**Background**

Builders of thin keyboards need a low-profile key switch: one momentary, normally open contact under each keycap, with a force that rises evenly and no click. A keyboard takes 60 to 100 of them. The maker produces small electromechanical parts in volume and needs 5 million switches a year.

**Goals**

- Full travel of 1.5 to 2.0 mm, with a solid stop at each end.
- The contact closes after 0.5 to 1.1 mm of travel.
- Finger force at that point is 0.3 to 0.5 N, pressed in the middle of the key.
- The key returns by itself with at least 0.15 N anywhere in its travel, carrying a 1 g keycap.
- It does not bind when pressed 9 mm off centre.
- It switches 12 V DC at 10 mA for 50 million presses, and survives 30 N on the key.

**Constraints**

- The switch pushes into a 14.0 mm square opening in a 1.2 mm plate and holds itself there. The plate's top is 2.2 mm above the circuit board.
- The 1.6 mm board has a 5.0 mm hole at the centre and 1.2 mm terminal holes at (5.9, 0) and (3.8, -5.0) mm.
- A lamp on the board, 2.8 x 3.5 mm and up to 1.9 mm high, is centred at (-4.7, 0), its long side across. Its light must reach the keycap.
- Keycaps have a 5.5 mm boss that enters 3 mm and grips a cross of 4.0 mm span, with arms 1.1 and 1.3 mm thick. The thin arm points at the lamp.
- The housing stands at most 6.5 mm above the board and the key's stem 9 mm. Nothing reaches more than 3.5 mm below the board's top face.
- Use is indoors on a desk. Crumbs must be kept out; liquids need not be.
- The maker's moulds do not fill long walls under 0.6 mm. Moulded sizes scatter by about 0.1 mm unless each cavity is tuned.

**Design reasoning**

I measure heights from the board's top face and put the lamp at -x, so both terminals fall at the other end. The hard part is a key 18 mm wide on a stem that has almost no height to be guided in.

**Keeping a short stem straight**

A finger pressing at a distance e off centre loads two bearings a distance b apart, each with F·e/b. Friction locks the stem when e = b/(2μ). With μ = 0.25 and e = 9 mm, I need b of at least 4.5 mm.

The plain layout guides the stem between the housing's floor and its top. At the brief's limits the top is at 6.5 mm. With a 0.8 mm floor and 1.5 mm of travel, the stem's underside rests at 2.3 mm. That leaves 4.2 mm, which locks at 8.4 mm, so it loses.

The board already has a 5.0 mm hole at the centre. I put a hollow 4.8 mm post through it, closed below, and let a 3.2 mm pole on the stem run in its 3.3 mm well. The upper bearing is a bore in the cover, ending at 5.5 mm. The straight part of the pole ends at 0.0 mm at rest, so b is 5.5 mm and the stem locks only at 11 mm. Play is about 0.05 mm a side, so the lean is 0.1/5.5, or 1 degree. A groove in the well lets air past the pole.

The keycap's boss sets the stem's diameter. A 5.7 mm socket with a 0.7 mm wall makes 7.1 mm. This wall runs in the cover's bore and keeps crumbs out of it. Two wings, 3.2 mm wide and 8.8 mm across their ends, run between rails in the base and stop the stem turning. They are also both stops: their tops meet the cover's roof at 4.2 mm and their undersides the floor at 0.8 mm. They are 1.6 mm thick, so the stroke is 1.8 mm.

The well gives the spring 6.2 mm of length at rest. I choose 0.14 mm stainless wire, 1.6 mm outside, with 20 active coils and 13.6 mm free length. Its rate is Gd⁴/(8D³n) = 0.054 N/mm. That gives 0.40 N at rest, 0.44 N at 0.8 mm and 0.50 N at the bottom. With closed ends it is solid at about 3.1 mm, and the bottom of the stroke leaves it 4.4 mm. A spigot inside it below and the hollow pole round it above keep it from buckling.

**A contact the finger cannot crush**

The stem could press a leaf on to the fixed contact. Then the contact force depends on the finger, and every hard blow lands on the points. I do the reverse. A cam on the stem holds the leaf off, and pressing the key lets it go. After that only the leaf's own preload closes the contact.

The leaf's terminal is at (5.9, 0) and the fixed one at (3.8, -5.0). An arm straight off the near end of the leaf's anchor plate would be about 1.7 mm long. I lead the strip the other way, fold it back through a loop, and get 8.2 mm from the root to the contact. Stiffness goes with the cube of length, so the straight arm would be about 110 times stiffer.

The leaf is 0.15 mm phosphor bronze, 1.2 mm high in the arm. I form it about 10 degrees further in than it sits, for an estimated 0.1 N on the closed contact. A bent lip of 0.6 mm outer radius rides on the cam, 5.9 mm from the root. The gap is 0.38 mm with the arm straight, which is 0.27 mm at the lip. The cam's ramp gives 0.38 mm per mm of travel, so a stiff arm closes at 0.72 mm. The real arm bows and closes a little later.

At rest the lip carries roughly 0.2 N. Over 6.3 mm to the end of the loop, with a section modulus of 0.0045 mm³, that is about 280 MPa, around half the yield of hard-rolled strip. Closing eases it to 0.1 x 8.6/0.0045 = 190 MPa, a swing of 45 MPa either way against a fatigue strength near 200 MPa.

At 10 mA and 0.1 N a bare surface would soon film over, so each contact carries a welded point of gold alloy on silver-nickel. The two crowned points cross, so they meet even when the arm is slightly off. The fixed contact is 0.3 mm plated brass. Ribs bring the leaf's terminal and anchor plate to the same 0.3 mm overall, so both contacts fill grooves of one width.

**Closing the box and holding it in the plate**

The base is acetal, for its sliding faces. The cover is clear polycarbonate, with a window in its slope over the lamp.

Two skirts on the cover snap under ledges in the base. Level ledges would need clearance, and the cover could lift by that much and take the upper stop with it. I slope hooks and ledges at 15 degrees with 0.02 mm of interference, so the sprung skirts draw the seam shut. Four tight pegs sit in slots that point at the stem. They keep the bore centred over the well even though the two plastics shrink differently.

The skirts also carry the catches for the plate, 14.3 mm across, which reach 0.15 mm under each edge. A pull on the keycap then runs from the stem's wings through the cover straight to the plate. Behind the skirts is 0.2 mm of room for the catches to give into. Four small ribs on the base, 14.05 mm across, take up the play in the other direction.

**Tools and assembly**

At 5 million a year the three plastic pieces are injection moulded, the two contacts come from progressive dies with their points welded on in the die, and the spring is coiled automatically. Only the contact tape is bought.

Moulding asks for walls that fill, so the skirts are 0.95 mm thick. The base's ledges open downward and need no slide. Slots through the cover's shoulders let blades of the mould form the tops of the hooks. The stem is cored from both ends. The dies ask for inside bend radii of at least two thicknesses; the loop has 0.35 mm and the lip 0.45 mm.

Everything goes into the base from above:

1. The fixed contact is pressed in.
2. The leaf is pressed in with its arm held back. A pillar behind the arm keeps it from being overbent.
3. Guides and cam are greased and the contacts kept dry.
4. The spring goes on its spigot.
5. The stem goes in. A toe under its cam, sloping 37 degrees to the travel, pushes the leaf aside.
6. The cover snaps on. A tab at the lamp end lets it fit one way only.

At full stroke the toe dips into an opening in the floor and stays 0.2 mm above the board.

**Against the brief**

- **Travel:** met, 1.8 mm between solid stops, against 1.5 to 2.0 mm.
- **Closing point:** to be tested. I estimate 0.7 to 1.0 mm over the stem's whole play; 0.5 to 1.1 mm is allowed. A scatter of 0.1 mm at the cam would shift it by 0.1/0.38 = 0.26 mm, so cam and contact grooves must be tuned too.
- **Force at closing:** met by calculation, within 0.3 to 0.5 N. The spring gives 0.44 N. The leaf bears on the ramp with 0.1 x 8.2/5.9 = 0.14 N, which takes off 0.05 N, and friction gives part of that back. Pressed 5 mm off centre it rises to an estimated 0.7 to 0.8 N.
- **Return force:** to be tested. I estimate 0.21 N at the least with grease and about 0.19 N dry. A spring of 12.6 mm free length would give only about 0.14 N dry and miss. The 1.0 mm more adds 1.0 x 0.054 = 0.05 N throughout, at the cost of as much at the closing point and a little more off centre. Both limits leave room for a tenth of scatter in the spring's force.
- **Binding:** met by calculation with greased guides, 11 mm against 9 mm. A press on the extreme corner of a cap, 12.7 mm out, could still stick: the grease must keep friction below 5.5/(2 x 12.7) = 0.22.
- **30 N on the key:** to be tested. The wings bear on about 14 mm² of floor, only 2 MPa, but the 0.8 mm floor also bends wherever it stands clear of the board.
- **12 V, 10 mA and 50 million presses:** to be tested.
- **Heights:** met. The housing stands 5.5 mm (limit 6.5) and the stem 7.8 mm (limit 9) above the board; post and terminals reach 3.0 mm (limit 3.5) below its top face.
- **Plate:** the 13.8 mm body fits the 14.0 mm opening, and the sloping catches leave 1.22 mm at the opening's edge for the 1.2 mm plate; the forces to push it in and to pull it out are to be tested, because the sloping ledges resist the hooks as the skirts give inward.
- **Board and keycap:** met. The post is 4.8 mm in a 5.0 mm hole, the terminals 0.9 x 0.3 mm in 1.2 mm holes, and the cross is to size, 4.0 mm with 1.1 and 1.3 mm arms.
- **Lamp:** met. The window is open above the lamp's centre, so light reaches the keycap. The opening clears its long sides by 0.15 mm each at the board. With 0.05 mm, a moulding scatter of 0.1 mm could use up the room; now it takes 0.05 mm a side and leaves 0.10 mm, so the lamp must still be placed accurately. More would cost too much wall: the outer one is 0.6 mm, the least that fills, and the inner one 0.7 mm.
- **Crumbs:** met for crumbs that fall in; fine dust still gets through. The gap round the stem is about 0.05 mm a side, and an apron and a screen on the base shut the chamber off from the lamp window, where a crumb would have to climb over a 2.1 mm sill. The slots over the hooks open into the housing. The stem's rails stand behind these slots, but alone they would let crumbs pass round their ends. Screens 0.6 mm thick therefore join the rails and run on towards the contacts, where a stub on each side closes the shelf outside them. They stand 3.9 mm above the board, which leaves under 0.2 mm below the cover's slope, and the fixed contact fills the break in one of them to 0.15 mm a side.
- **Volume:** not shown yet. It takes multi-cavity moulds and dies, whose cavities and cycle times must be worked out.

Three weak spots remain. The guides, pegs and hooks need about 0.02 mm either way, so every cavity must be tuned; at the usual 0.1 mm scatter some stems would bind. Acetal softens at soldering heat, so sockets are better, or very brief soldering. And the hooks push the skirts out 0.3 mm as they snap. If the skirt were clamped at the seam, 2.4 mm above the hooks, that would be 1.5 x 0.95 x 0.3/2.4², or about 7% strain. The slotted shoulder gives too and lowers it, but polycarbonate bears only about 4% once. The true strain must be worked out, the hooks made shallower if it is higher, and the first covers checked for cracks. The catches, at 1.5 x 0.95 x 0.15/2.0² = 5%, need the same.

design.py (build123d, millimetres) builds the pieces and their assembly, and ends with product, the parts list, where each made piece names the folder of its shop programs. Its other words: bodies: what moves as one, the first standing still; joins: how the copies of a body hold; joints: a tree, each at 0 in the pose drawn; flexible: thin and springy; stops: copies that meet at the end of a range; followers: pushed along until they touch; springs: their two ends; order: each copy with the way it comes from, and how far; show: about six seconds of the product at work; stands: false if it is held, hung or bolted down; mounted: what a wall, door or bench holds; part_of: the larger machine; limbs: a latch, tab or flap that bends as part of its piece; yearly: how many are made in a year; spec: the ratings, loads, sizes and flows of such a product.

FILE: design.py
"""Low-profile linear key switch. Heights count from the circuit board; the lamp end is -x, the contact end +x."""
from math import atan, degrees, hypot, radians, tan

from build123d import *


# Heights and travel
FLANGE_Z, SEAM_Z, TOP_Z, RIM_Z, KEY_Z = 2.2, 2.9, 5.2, 5.5, 7.8
FLOOR, ROOF_Z = 0.8, 4.2  # the lower and the upper stop
STROKE, MAKE = 1.8, 0.8  # whole travel, and travel until the contacts close
STEM_Z = FLOOR + STROKE
PLAY, SLIP = 0.1, 0.05  # a side: between faces that stay clear, and in the stem's guides
NIP = 0.02  # interference of the cover's pegs and hooks
DRAFT, SHUT_OFF, ENTRY, INSIDE_R, EDGE_R = 0.5, 3, 0.3, 0.3, 0.1

# Base: for the 14.0 square opening of a 1.2 keyboard plate
BODY, BODY_R, BODY_DRAFT, FOOT_R, PLATE_T = 13.8, 1.2, 1, 0.3, 1.2
FLANGE, FLANGE_R, FLANGE_GAP = 15, 1, 5.3
GRIP_PITCH, GRIP_W, GRIP_Z, GRIP_SPAN = 8.6, 0.6, (1.0, 1.7), 14.05  # ribs that take up the play in the plate
LEDGE_Z, STEP, LEAD_IN = 0.6, 0.1, 0.8
LAMP_X, LAMP_W = (-6.3, -3.1), 9.8  # leaves an outer wall of 0.6, and clears a 3.5 x 2.8 LED, 4.7 from the centre of the low-profile board pattern
RAIL_T, RAIL_Y, RAIL_Z = 1.2, (3.4, 5.2), 4.1
GUARD_X, GUARD_Y, GUARD_Z = (5.3, 6.0), (-5.0, -4.0), 3.9  # pillar that keeps the contact arm from being overbent in assembly
POST_D, POST_L, WELL_D = 4.8, 3.0, 3.3  # for the 5.0 centre hole of the low-profile board pattern
SPIGOT_D, SPIGOT_L, VENT_D = 1.1, 2.0, 0.6  # in the well: the spring's spigot, and a groove that lets the air past the pole
ROOM_X, ROOM_Y, LOOP_R = (-2.4, 6.1), 5.0, 1.0  # the chamber, and its corner round the leaf's loop
HOLDER_Z, HOLDER_WALL, HOLDER_LIP, FUNNEL = 2.1, 0.7, 0.4, 0.1  # blocks with the contacts' grooves
SCREEN_T, SCREEN_Z, SCREEN_X = 0.6, 3.9, 4.4  # screens behind the cover's hook slots, and the middle of the stubs that end them

# Cover
COVER_X, COVER_W, COVER_R, LAND = (-7.3, 7.4), 13.9, 0.7, 0.3
TOP_X, TOP_W, TOP_R, RIM_D = (-4.6, 6.0), 12.0, 0.5, 8.3
WINDOW_W, APRON_W, APRON_T = 10.4, 5.2, 1.2
WINDOW_X = (-5.9, -4.4)
SKIRT_W, SKIRT_R, SKIRT_EDGE = 9.0, 0.5, 0.15
SKIRT_T = 0.95  # a skirt of 0.55 would not fill
SLOT_PITCH, SLOT_Z = 5.0, 2.1  # the slots run up into the roof, over the hooks
HOOK_W, HOOK, HOOK_TIP = 1.2, 0.3, 0.1  # no wider than the slots above them
HOOK_SLOPE = 15  # of hook and ledge: the sprung skirt draws the seam shut
CATCH_W, CATCH_SPAN = 2.3, 14.3  # catches that snap under the plate
FLEX = 0.2  # room behind the skirts, into which they give as the catches pass the plate
PEG_PITCH, PEG_D, PEG_L = 11.8, 1.0, 0.6
TAB_W, TAB_T = 1.3, 0.6
MARK_D, MARK_DEEP, MARKS = 1.3, 0.05, [(-2.8, 4.5), (-2.8, -4.5), (4.6, 2.2), (4.6, -2.2)]  # ejector marks
DIMPLE_R, DIMPLE_AT = 0.9, (-7.2, 2.9, 4.25)  # round mark on the front slope
HOLLOW_BACK, HOLLOW_TOP_W, BLOCK_AT = (6.25, 5.35), 10.4, 5.3  # the hollow's end at seam and roof, and the blocks over the pegs
SKIRT_Y, CATCH_Z = COVER_W / 2 - SKIRT_T, FLANGE_Z - PLATE_T - PLAY
SIDE_Y = SKIRT_Y - FLEX
HOOK_Y = SIDE_Y - HOOK

# Stem: the dust wall runs in the cover's bore and the pole in the base's well, 5.5 apart
CROSS, CROSS_T, SOCKET_DEEP = 4.0, (1.1, 1.3), 3.0  # MX keycap mount: the thin arm points at the lamp
SOCKET_D = 5.7  # takes the 5.5 boss of an MX keycap
STEM_D = 7.1  # a dust wall of 6.5 would not fill
WING_W, WING_SPAN = 3.2, 8.8
HUB_D, POLE_L, POCKET_D, CORE_D, CORE_DEEP, CORE_PITCH = 4.4, 2.8, 1.8, 1.4, 0.8, 5.6
CAM_Y, CAM_W, CROWN_R, CREST_Z, CAM_LEAD = -1.8, 0.8, 3, 3.0, 0.75
TOE_L, TOE_T = 0.6, 0.8  # the cam's toe below the slider: it pushes the leaf aside as the stem goes in
LIFT = 0.33  # how far the ramp moves the leaf's lip between make and rest
POLE_D, SEAT_Z = WELL_D - 2 * SLIP, KEY_Z - SOCKET_DEEP - FLOOR
SILL_Z = SEAT_Z - STROKE - PLAY  # top of the wall behind the lamp, where the dust wall comes down over it and the apron meets it

# Return spring: 0.40 N at rest, 0.44 N at the make point, 0.50 N at the bottom
WIRE, SPRING_D, COILS, SPRING_FREE = 0.14, 1.6, 20, 13.6
WELL_Z = FLOOR - POST_L
SPRING_L = SEAT_Z - WELL_Z

# Contacts: terminals for the 1.2 holes of the low-profile board pattern
PIN_W, PIN_T, PIN_L, PIN_TIP, PIN_TAPER = 0.9, 0.3, 3.0, 0.4, 0.7
FIXED_X, FIXED_PIN_Y, LEAF_PIN_X = 3.8, -5.0, 5.9
LEAF_T, ANCHOR_W, ARM_Z = 0.15, 4.8, (2.8, 4.0)
FIXED_W, LOOP_Y, TIP_Y, BEND_R = 2.2, 4.5, -4.75, 0.35
RIB_W, RIBS = 0.2, [(0, -2.1, 1.9), (-1.4, 1.3, 3.3), (1.4, 1.3, 3.3)]  # y, from z, to z: they make terminal and anchor plate as thick as the other pin
CONTACT_Y, POINT_L, POINT_W, POINT_H = -4.1, 1.0, 0.5, 0.15  # two crowned points that cross, welded on in the die
GAP = 0.38  # with the arm drawn straight; the cam bows it, and the contacts really stand 0.5 apart
LIP_W, LIP_Z, LIP_R, LIP_ANGLE, LIP_LEG, RELIEF = 1.0, 3.3, 0.45, 60, 0.3, 0.3  # the cam follower: a lip that is bent back, and rides on its radius
BARB, BARB_Z, BARB_L, TIP_R, HEAD_R = 0.1, 1.5, 0.5, 0.15, 0.6
PRELOAD = 10  # degrees that the free arm stands further in than it sits: 0.1 N on the closed contact
FIXED_Y = (FIXED_PIN_Y - PIN_W / 2, FIXED_PIN_Y - PIN_W / 2 + FIXED_W)
FIXED_TOP, FIXED_FACE, CONTACT_Z = ROOF_Z - SLIP, FIXED_X + PIN_T / 2, sum(ARM_Z) / 2
RIB_H, NOTCH_Z = PIN_T - LEAF_T, LIP_Z + LEAF_T / 2
LEAF_X, ARM_FACE = LEAF_PIN_X - RIB_H / 2, FIXED_FACE + 2 * POINT_H + GAP
ARM_X, ROOT_Y = ARM_FACE + LEAF_T / 2, LOOP_Y - BEND_R - LEAF_T / 2
SWING = GAP / (ROOT_Y - CONTACT_Y)  # of the arm about its root, from open to closed
RAMP = (LIFT - SLIP / 2) / MAKE  # the leaf pushes the stem across its play, and an off-centre finger pushes it back
CREST_X = ARM_FACE - (LIP_R + LEAF_T) * (hypot(1, RAMP) - 1) + RAMP * (LIP_Z - CREST_Z)
TOE_X = CREST_X - CAM_LEAD - TOE_T

LOW = (Align.CENTER, Align.CENTER, Align.MIN)


def level(z):
    return Plane.XY.offset(z)


def strip(xs, width, y=0, radius=0):
    """A rectangle between two x, centred on y, in the open sketch."""
    with Locations((sum(xs) / 2, y)):
        return RectangleRounded(xs[1] - xs[0], width, radius) if radius else Rectangle(xs[1] - xs[0], width)


def ledge(y, rise=0):
    """The point (y, z) on the slope of the base's ledge."""
    return y, LEDGE_Z + rise - (SIDE_Y - y) * tan(radians(HOOK_SLOPE))


def make_base():
    recess, pocket = SKIRT_W / 2 + PLAY, HOOK_Y - FLEX
    with BuildPart() as base:
        with BuildSketch(level(FLANGE_Z)):
            RectangleRounded(BODY, BODY, BODY_R)
        extrude(amount=-FLANGE_Z, taper=BODY_DRAFT)
        fillet(base.edges().group_by(Axis.Z)[0], FOOT_R)
        with BuildSketch(level(FLANGE_Z)):
            RectangleRounded(FLANGE, FLANGE, FLANGE_R)
            Rectangle(FLANGE, FLANGE_GAP, mode=Mode.SUBTRACT)
            Rectangle(BODY, FLANGE_GAP)
        extrude(amount=SEAM_Z - FLANGE_Z)
        fillet(base.edges().group_by(Axis.Z)[-1], EDGE_R)
        with BuildSketch(Plane.XZ.offset(GRIP_PITCH / 2), Plane.XZ.offset(-GRIP_PITCH / 2)):
            Polygon((0, GRIP_Z[0]), (BODY / 2 - PLAY, GRIP_Z[0]), (GRIP_SPAN / 2, GRIP_Z[1]), (GRIP_SPAN / 2, FLANGE_Z), (0, FLANGE_Z), align=None)
            mirror(about=Plane.YZ)
        extrude(amount=GRIP_W / 2, both=True)
        # Recesses for the skirts, flared at the foot; each hook has a ramp above and a ledge below
        with BuildSketch(Plane.XZ.offset(SIDE_Y), Plane.XZ.offset(-SIDE_Y - FLANGE)):
            Polygon((0, 0), (recess + ENTRY, 0), (recess, LEAD_IN), (recess, SEAM_Z), (0, SEAM_Z), align=None)
            mirror(about=Plane.YZ)
        extrude(amount=FLANGE, mode=Mode.SUBTRACT)
        with BuildSketch(Plane.YZ):
            Polygon((SIDE_Y - STEP, 0), (SIDE_Y, 0), ledge(SIDE_Y), ledge(SIDE_Y - STEP), align=None)
            mirror(about=Plane.YZ)
        extrude(amount=recess, both=True, mode=Mode.SUBTRACT)
        with BuildSketch(Plane.YZ.offset(SLOT_PITCH / 2), Plane.YZ.offset(-SLOT_PITCH / 2)):
            Polygon((SIDE_Y, SEAM_Z - LEAD_IN), (SIDE_Y, SEAM_Z), (HOOK_Y, SEAM_Z), align=None)
            Polygon((pocket, 0), (SIDE_Y, 0), ledge(SIDE_Y), ledge(pocket), align=None)
            mirror(about=Plane.YZ)
        extrude(amount=HOOK_W / 2 + 2 * PLAY, both=True, mode=Mode.SUBTRACT)
        # Switch chamber and lamp opening
        with BuildSketch(level(SEAM_Z)):
            with BuildLine():
                FilletPolyline((ROOM_X[1], ROOM_Y), (ROOM_X[0], ROOM_Y), (ROOM_X[0], -ROOM_Y), (GUARD_X[0], -ROOM_Y), (GUARD_X[0], GUARD_Y[1]),
                               (ROOM_X[1], GUARD_Y[1]), radius=[LOOP_R] + 5 * [INSIDE_R], close=True)
            make_face()
        extrude(amount=FLOOR - SEAM_Z, taper=DRAFT, mode=Mode.SUBTRACT)
        with BuildSketch(level(SEAM_Z)):
            strip(LAMP_X, LAMP_W, radius=INSIDE_R)
        extrude(amount=-SEAM_Z, taper=2 * DRAFT, mode=Mode.SUBTRACT)
        # Opening that the cam's toe dips into
        with BuildSketch(level(FLOOR)):
            strip((TOE_X - 2 * PLAY, CREST_X), CAM_W + 4 * PLAY, CAM_Y, INSIDE_R)
        extrude(amount=-FLOOR, taper=2 * DRAFT, mode=Mode.SUBTRACT)
        # Hollow post: its well guides the stem's pole, and seats the spring on a spigot
        with BuildSketch():
            Circle(POST_D / 2)
        extrude(amount=-POST_L, taper=DRAFT)
        chamfer(base.edges().group_by(Axis.Z)[0], ENTRY)
        with Locations(level(FLOOR)):
            CounterSinkHole(WELL_D / 2, WELL_D / 2 + ENTRY, POST_L, 90)
        with Locations((0, WELL_D / 2 - VENT_D / 4, WELL_Z)):
            Cylinder(VENT_D / 2, POST_L, align=LOW, mode=Mode.SUBTRACT)
        with BuildSketch(level(WELL_Z)):
            Circle(SPIGOT_D / 2)
        extrude(amount=SPIGOT_L, taper=SHUT_OFF)
        # Rails that keep the stem from turning; those at the lamp end run on as a screen, which the dust wall passes
        with BuildSketch(level(FLOOR)):
            with GridLocations(WING_W + 2 * SLIP + RAIL_T, sum(RAIL_Y), 2, 2):
                Rectangle(RAIL_T, RAIL_Y[1] - RAIL_Y[0])
            strip((LAMP_X[1], ROOM_X[0]), 2 * RAIL_Y[1])
            Rectangle(BODY, APRON_W + 2 * PLAY, mode=Mode.SUBTRACT)
        extrude(amount=RAIL_Z - FLOOR)
        chamfer(base.edges().group_by(Axis.Z)[-1], ENTRY / 2)
        with Locations(level(SILL_Z)):
            Cylinder(STEM_D / 2 + 2 * PLAY, RAIL_Z, align=LOW, mode=Mode.SUBTRACT)
        # Screens that join the rails and keep out what falls through the hook slots; stubs under the cover's slope close the shelf outside them
        with BuildSketch(level(FLOOR)):
            strip((ROOM_X[0], SCREEN_X), SCREEN_T, RAIL_Y[1] - SCREEN_T / 2)
            strip((ROOM_X[0], FIXED_X - PIN_T), SCREEN_T, SCREEN_T / 2 - RAIL_Y[1])
        extrude(amount=SCREEN_Z - FLOOR)
        with BuildSketch(Plane.YZ.offset(SCREEN_X)):
            Polygon((ROOM_Y, FLANGE_Z), (SIDE_Y, FLANGE_Z), (SIDE_Y, SEAM_Z), (RAIL_Y[1], SCREEN_Z), (ROOM_Y, SCREEN_Z), align=None)
            mirror(about=Plane.YZ)
        extrude(amount=SCREEN_T / 2, both=True)
        with BuildSketch(level(FLOOR)):
            strip(GUARD_X, GUARD_Y[1] - GUARD_Y[0], sum(GUARD_Y) / 2)
        extrude(amount=GUARD_Z - FLOOR)
        # Blocks that hold the contacts, their grooves, and the terminals' slots, each with a funnel
        with BuildSketch(level(FLOOR)):
            strip((WING_W / 2 + RAIL_T, LEAF_PIN_X - PIN_T / 2 - HOLDER_LIP), FIXED_W + HOLDER_WALL, (sum(FIXED_Y) + HOLDER_WALL) / 2)
            with Locations((LEAF_PIN_X, 0)):
                Rectangle(PIN_T + 2 * HOLDER_WALL, ANCHOR_W + 2 * HOLDER_WALL)
                Rectangle(PIN_T + 2 * HOLDER_WALL, ANCHOR_W - 2 * HOLDER_LIP, align=(Align.MAX, Align.CENTER), mode=Mode.SUBTRACT)
        extrude(amount=HOLDER_Z - FLOOR)
        for x, y, pin_y, width, mouth_z in (FIXED_X, sum(FIXED_Y) / 2, FIXED_PIN_Y, FIXED_W, HOLDER_Z), (LEAF_PIN_X, 0, 0, ANCHOR_W, FLOOR):
            with Locations((x, y, FLOOR)):
                Box(PIN_T, width, RAIL_Z, align=LOW, mode=Mode.SUBTRACT)
            with BuildSketch(Plane.XZ.offset(-pin_y)), Locations((x, 0)):
                half = [(PIN_T / 2, 0), (PIN_T / 2, mouth_z - ENTRY), (PIN_T / 2 + FUNNEL, mouth_z), (PIN_T / 2 + FUNNEL, SEAM_Z)]
                Polygon(*half, *[(-u, z) for u, z in half[::-1]], align=None)
            extrude(amount=PIN_W / 2, both=True, mode=Mode.SUBTRACT)
        # Slots that grip the cover's pegs and point at the stem, so that they centre it however both shrink, and the notch for its tab
        with BuildSketch(level(SEAM_Z)), PolarLocations(hypot(PEG_PITCH, PEG_PITCH) / 2, 4, 45):
            SlotOverall(PEG_D + ENTRY, PEG_D - NIP)
        extrude(amount=-PEG_L - PLAY, taper=SHUT_OFF, mode=Mode.SUBTRACT)
        with Locations(((LAMP_X[0] - BODY / 2) / 2, 0, SEAM_Z)):
            Box(2 * TAB_T, TAB_W + 2 * PLAY, 2 * (PEG_L + PLAY), mode=Mode.SUBTRACT)
    return base.part


def cover_hollow():
    """The room under the cover's roof; it runs into the lamp window."""
    with BuildPart() as hollow:
        for z, back, width in zip((SEAM_Z, ROOF_Z), HOLLOW_BACK, (2 * SKIRT_Y, HOLLOW_TOP_W)):
            with BuildSketch(level(z)):
                strip((WINDOW_X[1] - PLAY, back), width)
        loft()
        with Locations((BLOCK_AT + 1, 0)), GridLocations(0, 2 * (BLOCK_AT + 1), 1, 2):
            Box(2, 2, TOP_Z, align=LOW, mode=Mode.SUBTRACT)
        with Locations(level(ROOF_Z)), Locations(*MARKS):
            Cylinder(MARK_D / 2, MARK_DEEP, align=LOW)
        # Step that keeps the contact leaf from being pushed out of its groove
        with BuildSketch(level(SEAM_Z)):
            strip((ARM_X, ROOM_X[1]), 2 * (ROOM_Y + PLAY))
        extrude(amount=ARM_Z[1] + SLIP - SEAM_Z)
    return hollow.part


def hook_slots():
    """The four slots in the cover's shoulders, which run on down the inside of the skirts to the hooks."""
    with BuildPart() as slots:
        with BuildSketch(level(LEDGE_Z + PLAY)), GridLocations(SLOT_PITCH, 2 * (HOOK_Y + 1), 2, 2):
            Rectangle(HOOK_W, 2)
        extrude(amount=TOP_Z, taper=-SHUT_OFF)
        with GridLocations(0, 2 * (SKIRT_Y + 1), 1, 2):
            Box(SKIRT_W, 2, SLOT_Z, align=LOW, mode=Mode.SUBTRACT)
    return slots.part


def make_cover():
    with BuildPart() as cover:
        for z, xs, width, radius in (SEAM_Z, COVER_X, COVER_W, COVER_R), (SEAM_Z + LAND, COVER_X, COVER_W, COVER_R), (TOP_Z, TOP_X, TOP_W, TOP_R):
            with BuildSketch(level(z)):
                strip(xs, width, radius=radius)
        loft(ruled=True)
        fillet(cover.edges().group_by(Axis.Z)[-1], 2 * EDGE_R)
        add(cover_hollow(), mode=Mode.SUBTRACT)
        # Rim and bore for the stem
        with BuildSketch(level(TOP_Z)):
            Circle(RIM_D / 2)
        extrude(amount=RIM_Z - TOP_Z, taper=SHUT_OFF)
        with BuildSketch(level(ROOF_Z)):
            Circle(STEM_D / 2 + SLIP)
        extrude(amount=RIM_Z - ROOF_Z, taper=DRAFT, mode=Mode.SUBTRACT)
        # Apron that screens the chamber, and the lamp window before it
        with BuildSketch(level(ROOF_Z)):
            strip((WINDOW_X[1] - PLAY, WINDOW_X[1] + APRON_T), APRON_W)
            Circle(STEM_D / 2 + 2 * PLAY, mode=Mode.SUBTRACT)
        extrude(amount=SILL_Z + PLAY - ROOF_Z)
        with BuildSketch(level(TOP_Z)):
            strip(WINDOW_X, WINDOW_W)
        extrude(amount=SILL_Z - TOP_Z, taper=2 * DRAFT, mode=Mode.SUBTRACT)
        # Skirts with their hooks, and the lead-in and catches for the keyboard plate
        with BuildSketch(Plane.XZ.offset(SKIRT_Y), Plane.XZ.offset(-COVER_W / 2)) as skirt:
            Rectangle(SKIRT_W, SEAM_Z, align=(Align.CENTER, Align.MIN))
            fillet(skirt.vertices().group_by(Axis.Y)[0], SKIRT_R)
        extrude(amount=SKIRT_T)
        with BuildSketch(Plane.YZ.offset(SLOT_PITCH / 2), Plane.YZ.offset(-SLOT_PITCH / 2)):
            Polygon((SIDE_Y, 0), (SKIRT_Y, 0), ledge(SKIRT_Y, NIP), ledge(HOOK_Y, NIP), ledge(HOOK_Y, NIP - HOOK_TIP), align=None)
            mirror(about=Plane.YZ)
        extrude(amount=HOOK_W / 2, both=True)
        add(hook_slots(), mode=Mode.SUBTRACT)
        with BuildSketch(Plane.YZ):
            Polygon((COVER_W / 2 - SKIRT_EDGE, 0), (COVER_W / 2, 0), (COVER_W / 2, SKIRT_EDGE), align=None)
            mirror(about=Plane.YZ)
        extrude(amount=SKIRT_W / 2, both=True, mode=Mode.SUBTRACT)
        with BuildSketch(Plane.YZ):
            Polygon((COVER_W / 2, SKIRT_EDGE), (CATCH_SPAN / 2, CATCH_Z), (COVER_W / 2, CATCH_Z + PLAY), align=None)
            mirror(about=Plane.YZ)
        extrude(amount=CATCH_W / 2, both=True)
        # Locating pegs, and the tab that lets the cover on one way only
        with BuildSketch(level(SEAM_Z)):
            with GridLocations(PEG_PITCH, PEG_PITCH, 2, 2):
                Circle(PEG_D / 2)
            strip((-BODY / 2, TAB_T - BODY / 2), TAB_W)
        extrude(amount=-PEG_L, taper=SHUT_OFF)
        chamfer(cover.edges(Select.LAST).group_by(Axis.Z)[0], ENTRY / 2)
        with Locations(DIMPLE_AT):
            Sphere(DIMPLE_R, mode=Mode.SUBTRACT)
    return cover.part

def make_stem():
    lean, socket_z, tip = SOCKET_DEEP * tan(radians(DRAFT)), KEY_Z - SOCKET_DEEP, STEM_Z - POLE_L
    with BuildPart() as stem:
        # Dust wall round the keycap's socket, and the cross in it
        with BuildSketch(Plane.XZ):
            Polygon((0, SEAT_Z), (STEM_D / 2, SEAT_Z), (STEM_D / 2, socket_z), (STEM_D / 2 - lean, KEY_Z), (SOCKET_D / 2 + 2 * PLAY, KEY_Z),
                    (SOCKET_D / 2, KEY_Z - 2 * PLAY), (SOCKET_D / 2, socket_z), (0, socket_z), align=None)
        revolve(axis=Axis.Z)
        with BuildSketch(level(KEY_Z)) as cross:
            Rectangle(CROSS, CROSS_T[0])
            Rectangle(CROSS_T[1], CROSS)
            fillet(cross.vertices(), ENTRY / 2)
        extrude(amount=-SOCKET_DEEP)
        fillet(stem.edges().group_by(Axis.Z)[-1], EDGE_R)
        # Slider: a hub, the wings that run between the rails, and the arm that carries the cam
        with BuildSketch(level(STEM_Z)):
            RectangleRounded(WING_W, WING_SPAN, EDGE_R)
            Circle(HUB_D / 2)
            strip((0, TOE_X), CAM_W, CAM_Y)
        extrude(amount=ROOF_Z - STEM_Z)
        # Crowned cam: a lead-in below the crest, and above it the ramp on which the leaf's lip rests
        for z, x in (STEM_Z - TOE_L, CREST_X - CAM_LEAD), (CREST_Z, CREST_X), (ROOF_Z, CREST_X - RAMP * (ROOF_Z - CREST_Z)):
            with BuildSketch(level(z)):
                strip((TOE_X, BODY / 2), CAM_W, CAM_Y)
                with Locations((x - CROWN_R, CAM_Y)):
                    Circle(CROWN_R, mode=Mode.INTERSECT)
        loft(ruled=True)
        # Hollow pole, which holds the spring, and the cores in the wings
        with BuildSketch(level(STEM_Z)):
            Circle(POLE_D / 2)
        extrude(amount=-POLE_L)
        chamfer(stem.edges().group_by(Axis.Z)[0], 2 * PLAY)
        with BuildSketch(Plane.XZ):
            Polygon((0, tip), (POCKET_D / 2 + 2 * PLAY, tip), (POCKET_D / 2, tip + 2 * PLAY), (POCKET_D / 2 - lean, SEAT_Z), (0, SEAT_Z), align=None)
        revolve(axis=Axis.Z, mode=Mode.SUBTRACT)
        with Locations(level(STEM_Z)), GridLocations(0, CORE_PITCH, 1, 2):
            Cylinder(CORE_D / 2, CORE_DEEP, align=LOW, mode=Mode.SUBTRACT)
    return stem.part


def make_return_spring():
    with BuildPart() as spring:
        Cylinder(SPRING_D / 2, SPRING_L, align=LOW)
        Hole(SPRING_D / 2 - WIRE)
    return spring.part


def terminal(y):
    """Corners (y, z) of a terminal, from the floor round its tapered tip and back."""
    half = [(PIN_W / 2, FLOOR), (PIN_W / 2, PIN_TAPER - PIN_L), (PIN_TIP / 2, -PIN_L)]
    return [(y - u, z) for u, z in half] + [(y + u, z) for u, z in half[::-1]]


def barb(y, way):
    """Corners (y, z) of a barb that bites into the end of a groove, from below."""
    return [(y, BARB_Z - BARB_L), (y + way * BARB, BARB_Z), (y, BARB_Z + BARB / 2)]

def notch(way):
    """Corners (y, z) of the relief on one side of the lip, from the lip outward."""
    edge = CAM_Y + way * (LIP_W / 2 + RELIEF)
    return [(edge, NOTCH_Z), (edge + way * (NOTCH_Z - ARM_Z[0]), ARM_Z[0])]


FIXED_OUTLINE = [(FIXED_Y[0], FIXED_TOP), *barb(FIXED_Y[0], -1)[::-1], *terminal(FIXED_PIN_Y)[1:],
                 (FIXED_Y[1], FLOOR), *barb(FIXED_Y[1], 1), (FIXED_Y[1], FIXED_TOP)]
ANCHOR_OUTLINE = [(ROOT_Y, ARM_Z[1]), (-ANCHOR_W / 2, ARM_Z[1]), *barb(-ANCHOR_W / 2, -1)[::-1], (-ANCHOR_W / 2, FLOOR), *terminal(0),
                  (ANCHOR_W / 2, FLOOR), *barb(ANCHOR_W / 2, 1), (ANCHOR_W / 2, ARM_Z[0] - BARB_L), (ANCHOR_W / 2 + BARB_L, ARM_Z[0]), (ROOT_Y, ARM_Z[0])]
ARM_OUTLINE = [(ROOT_Y, ARM_Z[0]), *notch(1)[::-1], *notch(-1), (TIP_Y, ARM_Z[0]), (TIP_Y, ARM_Z[1]), (ROOT_Y, ARM_Z[1])]


def rib(x, y, z0, z1):
    """The solid that an embossed rib raises from the face at x: a flat top on walls at 45 degrees."""
    with BuildPart() as form:
        with BuildSketch(Plane.YZ.offset(x)), Locations((y, (z0 + z1) / 2)):
            Rectangle(RIB_W + 2 * RIB_H, z1 - z0 + 2 * RIB_H)
        extrude(amount=RIB_H, taper=45)
    return form.part


def make_fixed_contact():
    with BuildPart() as contact:
        with BuildSketch(Plane.YZ.offset(FIXED_X)) as blank:
            Polygon(*FIXED_OUTLINE, align=None)
            fillet(blank.vertices().group_by(Axis.Y)[0], TIP_R)
            fillet(blank.vertices().group_by(Axis.Y)[-1], HEAD_R)
        extrude(amount=PIN_T / 2, both=True)
    return contact.part


def make_contact_leaf():
    with BuildPart() as leaf:
        with BuildSketch(Plane.YZ.offset(LEAF_X)) as anchor:
            Polygon(*ANCHOR_OUTLINE, align=None)
            fillet(anchor.vertices().group_by(Axis.Y)[0], TIP_R)
        extrude(amount=LEAF_T / 2, both=True)
        for place in RIBS:
            add(rib(LEAF_X + LEAF_T / 2, *place))
            add(rib(LEAF_X - LEAF_T / 2, *place), mode=Mode.SUBTRACT)
        # Loop and spring arm
        with BuildSketch(level(ARM_Z[0])):
            with BuildLine():
                FilletPolyline((LEAF_X, ANCHOR_W / 2), (LEAF_X, LOOP_Y), (ARM_X, LOOP_Y), (ARM_X, ANCHOR_W / 2), radius=BEND_R + LEAF_T / 2)
            trace(line_width=LEAF_T)
        extrude(amount=ARM_Z[1] - ARM_Z[0], dir=(0, 0, 1))
        with BuildSketch(Plane.YZ.offset(ARM_X)) as arm:
            Polygon(*ARM_OUTLINE, align=None)
            fillet(arm.vertices().group_by(Axis.X)[0], TIP_R)
        extrude(amount=LEAF_T / 2, both=True)
        # Lip that follows the cam
        with BuildSketch(Plane.XZ.offset(-CAM_Y)):
            with BuildLine():
                Line((ARM_X, NOTCH_Z), (ARM_X, LIP_Z))
                bend = JernArc((ARM_X, LIP_Z), (0, -1), LIP_R + LEAF_T / 2, LIP_ANGLE)
                PolarLine(bend @ 1, LIP_LEG, LIP_ANGLE - 90)
            trace(line_width=LEAF_T)
        extrude(amount=LIP_W / 2, both=True)
    return leaf.part


def make_contact_point():
    with BuildPart() as point:
        with BuildSketch(Plane.YZ):
            with BuildLine():
                crown = SagittaArc((-POINT_W / 2, 0), (POINT_W / 2, 0), POINT_H)
                Line(crown @ 1, crown @ 0)
            make_face()
        extrude(amount=POINT_L / 2, both=True)
    return point.part


if __name__ == "__main__":
    assembly = Compound(children=[
        Location((0, 0, PIN_L)) * make_base(),  # Base-1
        Location((0, 0, PIN_L)) * make_fixed_contact(),  # Fixed contact-1
        Location((FIXED_FACE, CONTACT_Y, PIN_L + CONTACT_Z), (0, 90, 0)) * make_contact_point(),  # Contact point-1
        Location((0, 0, PIN_L)) * make_contact_leaf(),  # Contact leaf-1
        Location((ARM_FACE, CONTACT_Y, PIN_L + CONTACT_Z), (0, -90, 90)) * make_contact_point(),  # Contact point-2
        Location((0, 0, PIN_L + WELL_Z)) * make_return_spring(),  # Return spring-1
        Location((0, 0, PIN_L)) * make_stem(),  # Stem-1
        Location((0, 0, PIN_L)) * make_cover(),  # Cover-1
    ])

CLOSED = round(degrees(atan(SWING)), 2)
product = {
    "name": "Low-profile linear key switch",
    "yearly": 5000000,
    "part_of": "keyboard",
    "stands": False,
    "mounted": ["Base-1"],
    "pieces": {
        "Base": {"folder": "base", "material": "acetal (POM)", "finish": "#cbdcf6 plastic"},
        "Cover": {"folder": "cover", "material": "PC", "finish": "#d488e8 clear"},
        "Stem": {"folder": "stem", "material": "acetal (POM)", "finish": "#efc3f8 plastic"},
        "Return spring": {"folder": "return_spring", "material": "stainless steel 304", "finish": "stainless steel"},
        "Contact leaf": {"folder": "contact_leaf", "material": "phosphor bronze", "finish": "bronze", "flexible": True},  # hard-rolled strip
        "Fixed contact": {"folder": "fixed_contact", "material": "brass C260", "finish": "silver"},
        "Contact point": {"bought": "contact tape 0.5 x 0.15, gold alloy clad on silver-nickel", "finish": "gold"},
    },
    "bodies": {"housing": ["Base-1", "Cover-1", "Fixed contact-1", "Contact leaf-1", "Contact point-1", "Contact point-2"], "stem": ["Stem-1"]},
    # Both contacts are held by barbs that bite 0.1 a side into their grooves
    "joins": [["Fixed contact-1", "Base-1", "press"], ["Contact leaf-1", "Base-1", "press"], ["Cover-1", "Base-1", "snap"],
              ["Contact point-1", "Fixed contact-1", "weld"], ["Contact point-2", "Contact leaf-1", "weld"]],
    "joints": [{"name": "key", "type": "slide", "on": "housing", "moves": "stem", "at": [0, 0, PIN_L + ROOF_Z], "axis": [0, 0, -1], "range": [0, STROKE]}],
    "limbs": [{"name": "contact arm", "of": "Contact leaf-1", "box": [[FIXED_X, TIP_Y - 1, ARM_Z[0] - 1], [LEAF_X - BEND_R, ROOT_Y, ARM_Z[1] + 1]],
               "at": [ARM_X, ROOT_Y, CONTACT_Z], "axis": [0, 0, -1], "range": [0, CLOSED], "with": ["Contact point-2"]}],
    "followers": [{"joint": "contact arm", "between": ["contact arm", "Stem-1"], "toward": 1}],
    "stops": [{"joint": "key", "at": 0, "between": ["Stem-1", "Cover-1"]},
              {"joint": "key", "at": STROKE, "between": ["Stem-1", "Base-1"]},
              {"joint": "contact arm", "at": CLOSED, "between": ["Contact point-2", "Contact point-1"]}],
    "springs": [{"copy": "Return spring-1", "from": ["housing", [0, 0, PIN_L + WELL_Z]], "to": ["stem", [0, 0, PIN_L + SEAT_Z]]}],
    # The leaf goes in with its arm held back, and the guides and the ramp are greased before the stem goes in
    "order": [{"group": "fixed", "steps": [{"put": ["Fixed contact-1"]}, {"put": ["Contact point-1"], "from": [1, 0, 0], "travel": 3}]},
              {"group": "leaf", "steps": [{"put": ["Contact leaf-1"]}, {"put": ["Contact point-2"], "from": [-1, 0, 0], "travel": 3}]},
              {"put": ["Base-1"]},
              *[{"put": [copy], "from": [0, 0, 1], "travel": 10} for copy in ("@fixed", "@leaf", "Return spring-1", "Stem-1", "Cover-1")]],
    "show": [{"move": {"key": to}, "seconds": seconds}
             for to, seconds in ((MAKE, 1), (STROKE, 1), (0, 1.5), (STROKE, 0.6), (0, 0.6), (STROKE, 0.6), (0, 0.6))],
    "spec": {"size": [FLANGE, FLANGE, PIN_L + KEY_Z], "grams": 1.0,
             "volts": 12, "watts": 0.12,  # what the contacts switch, 10 mA; the switch uses no power
             "work": [{"drive": "key", "by": "finger", "out": "contact arm", "travel": CLOSED}],
             "loads": [{"joint": "key", "newtons": 30}]},
}
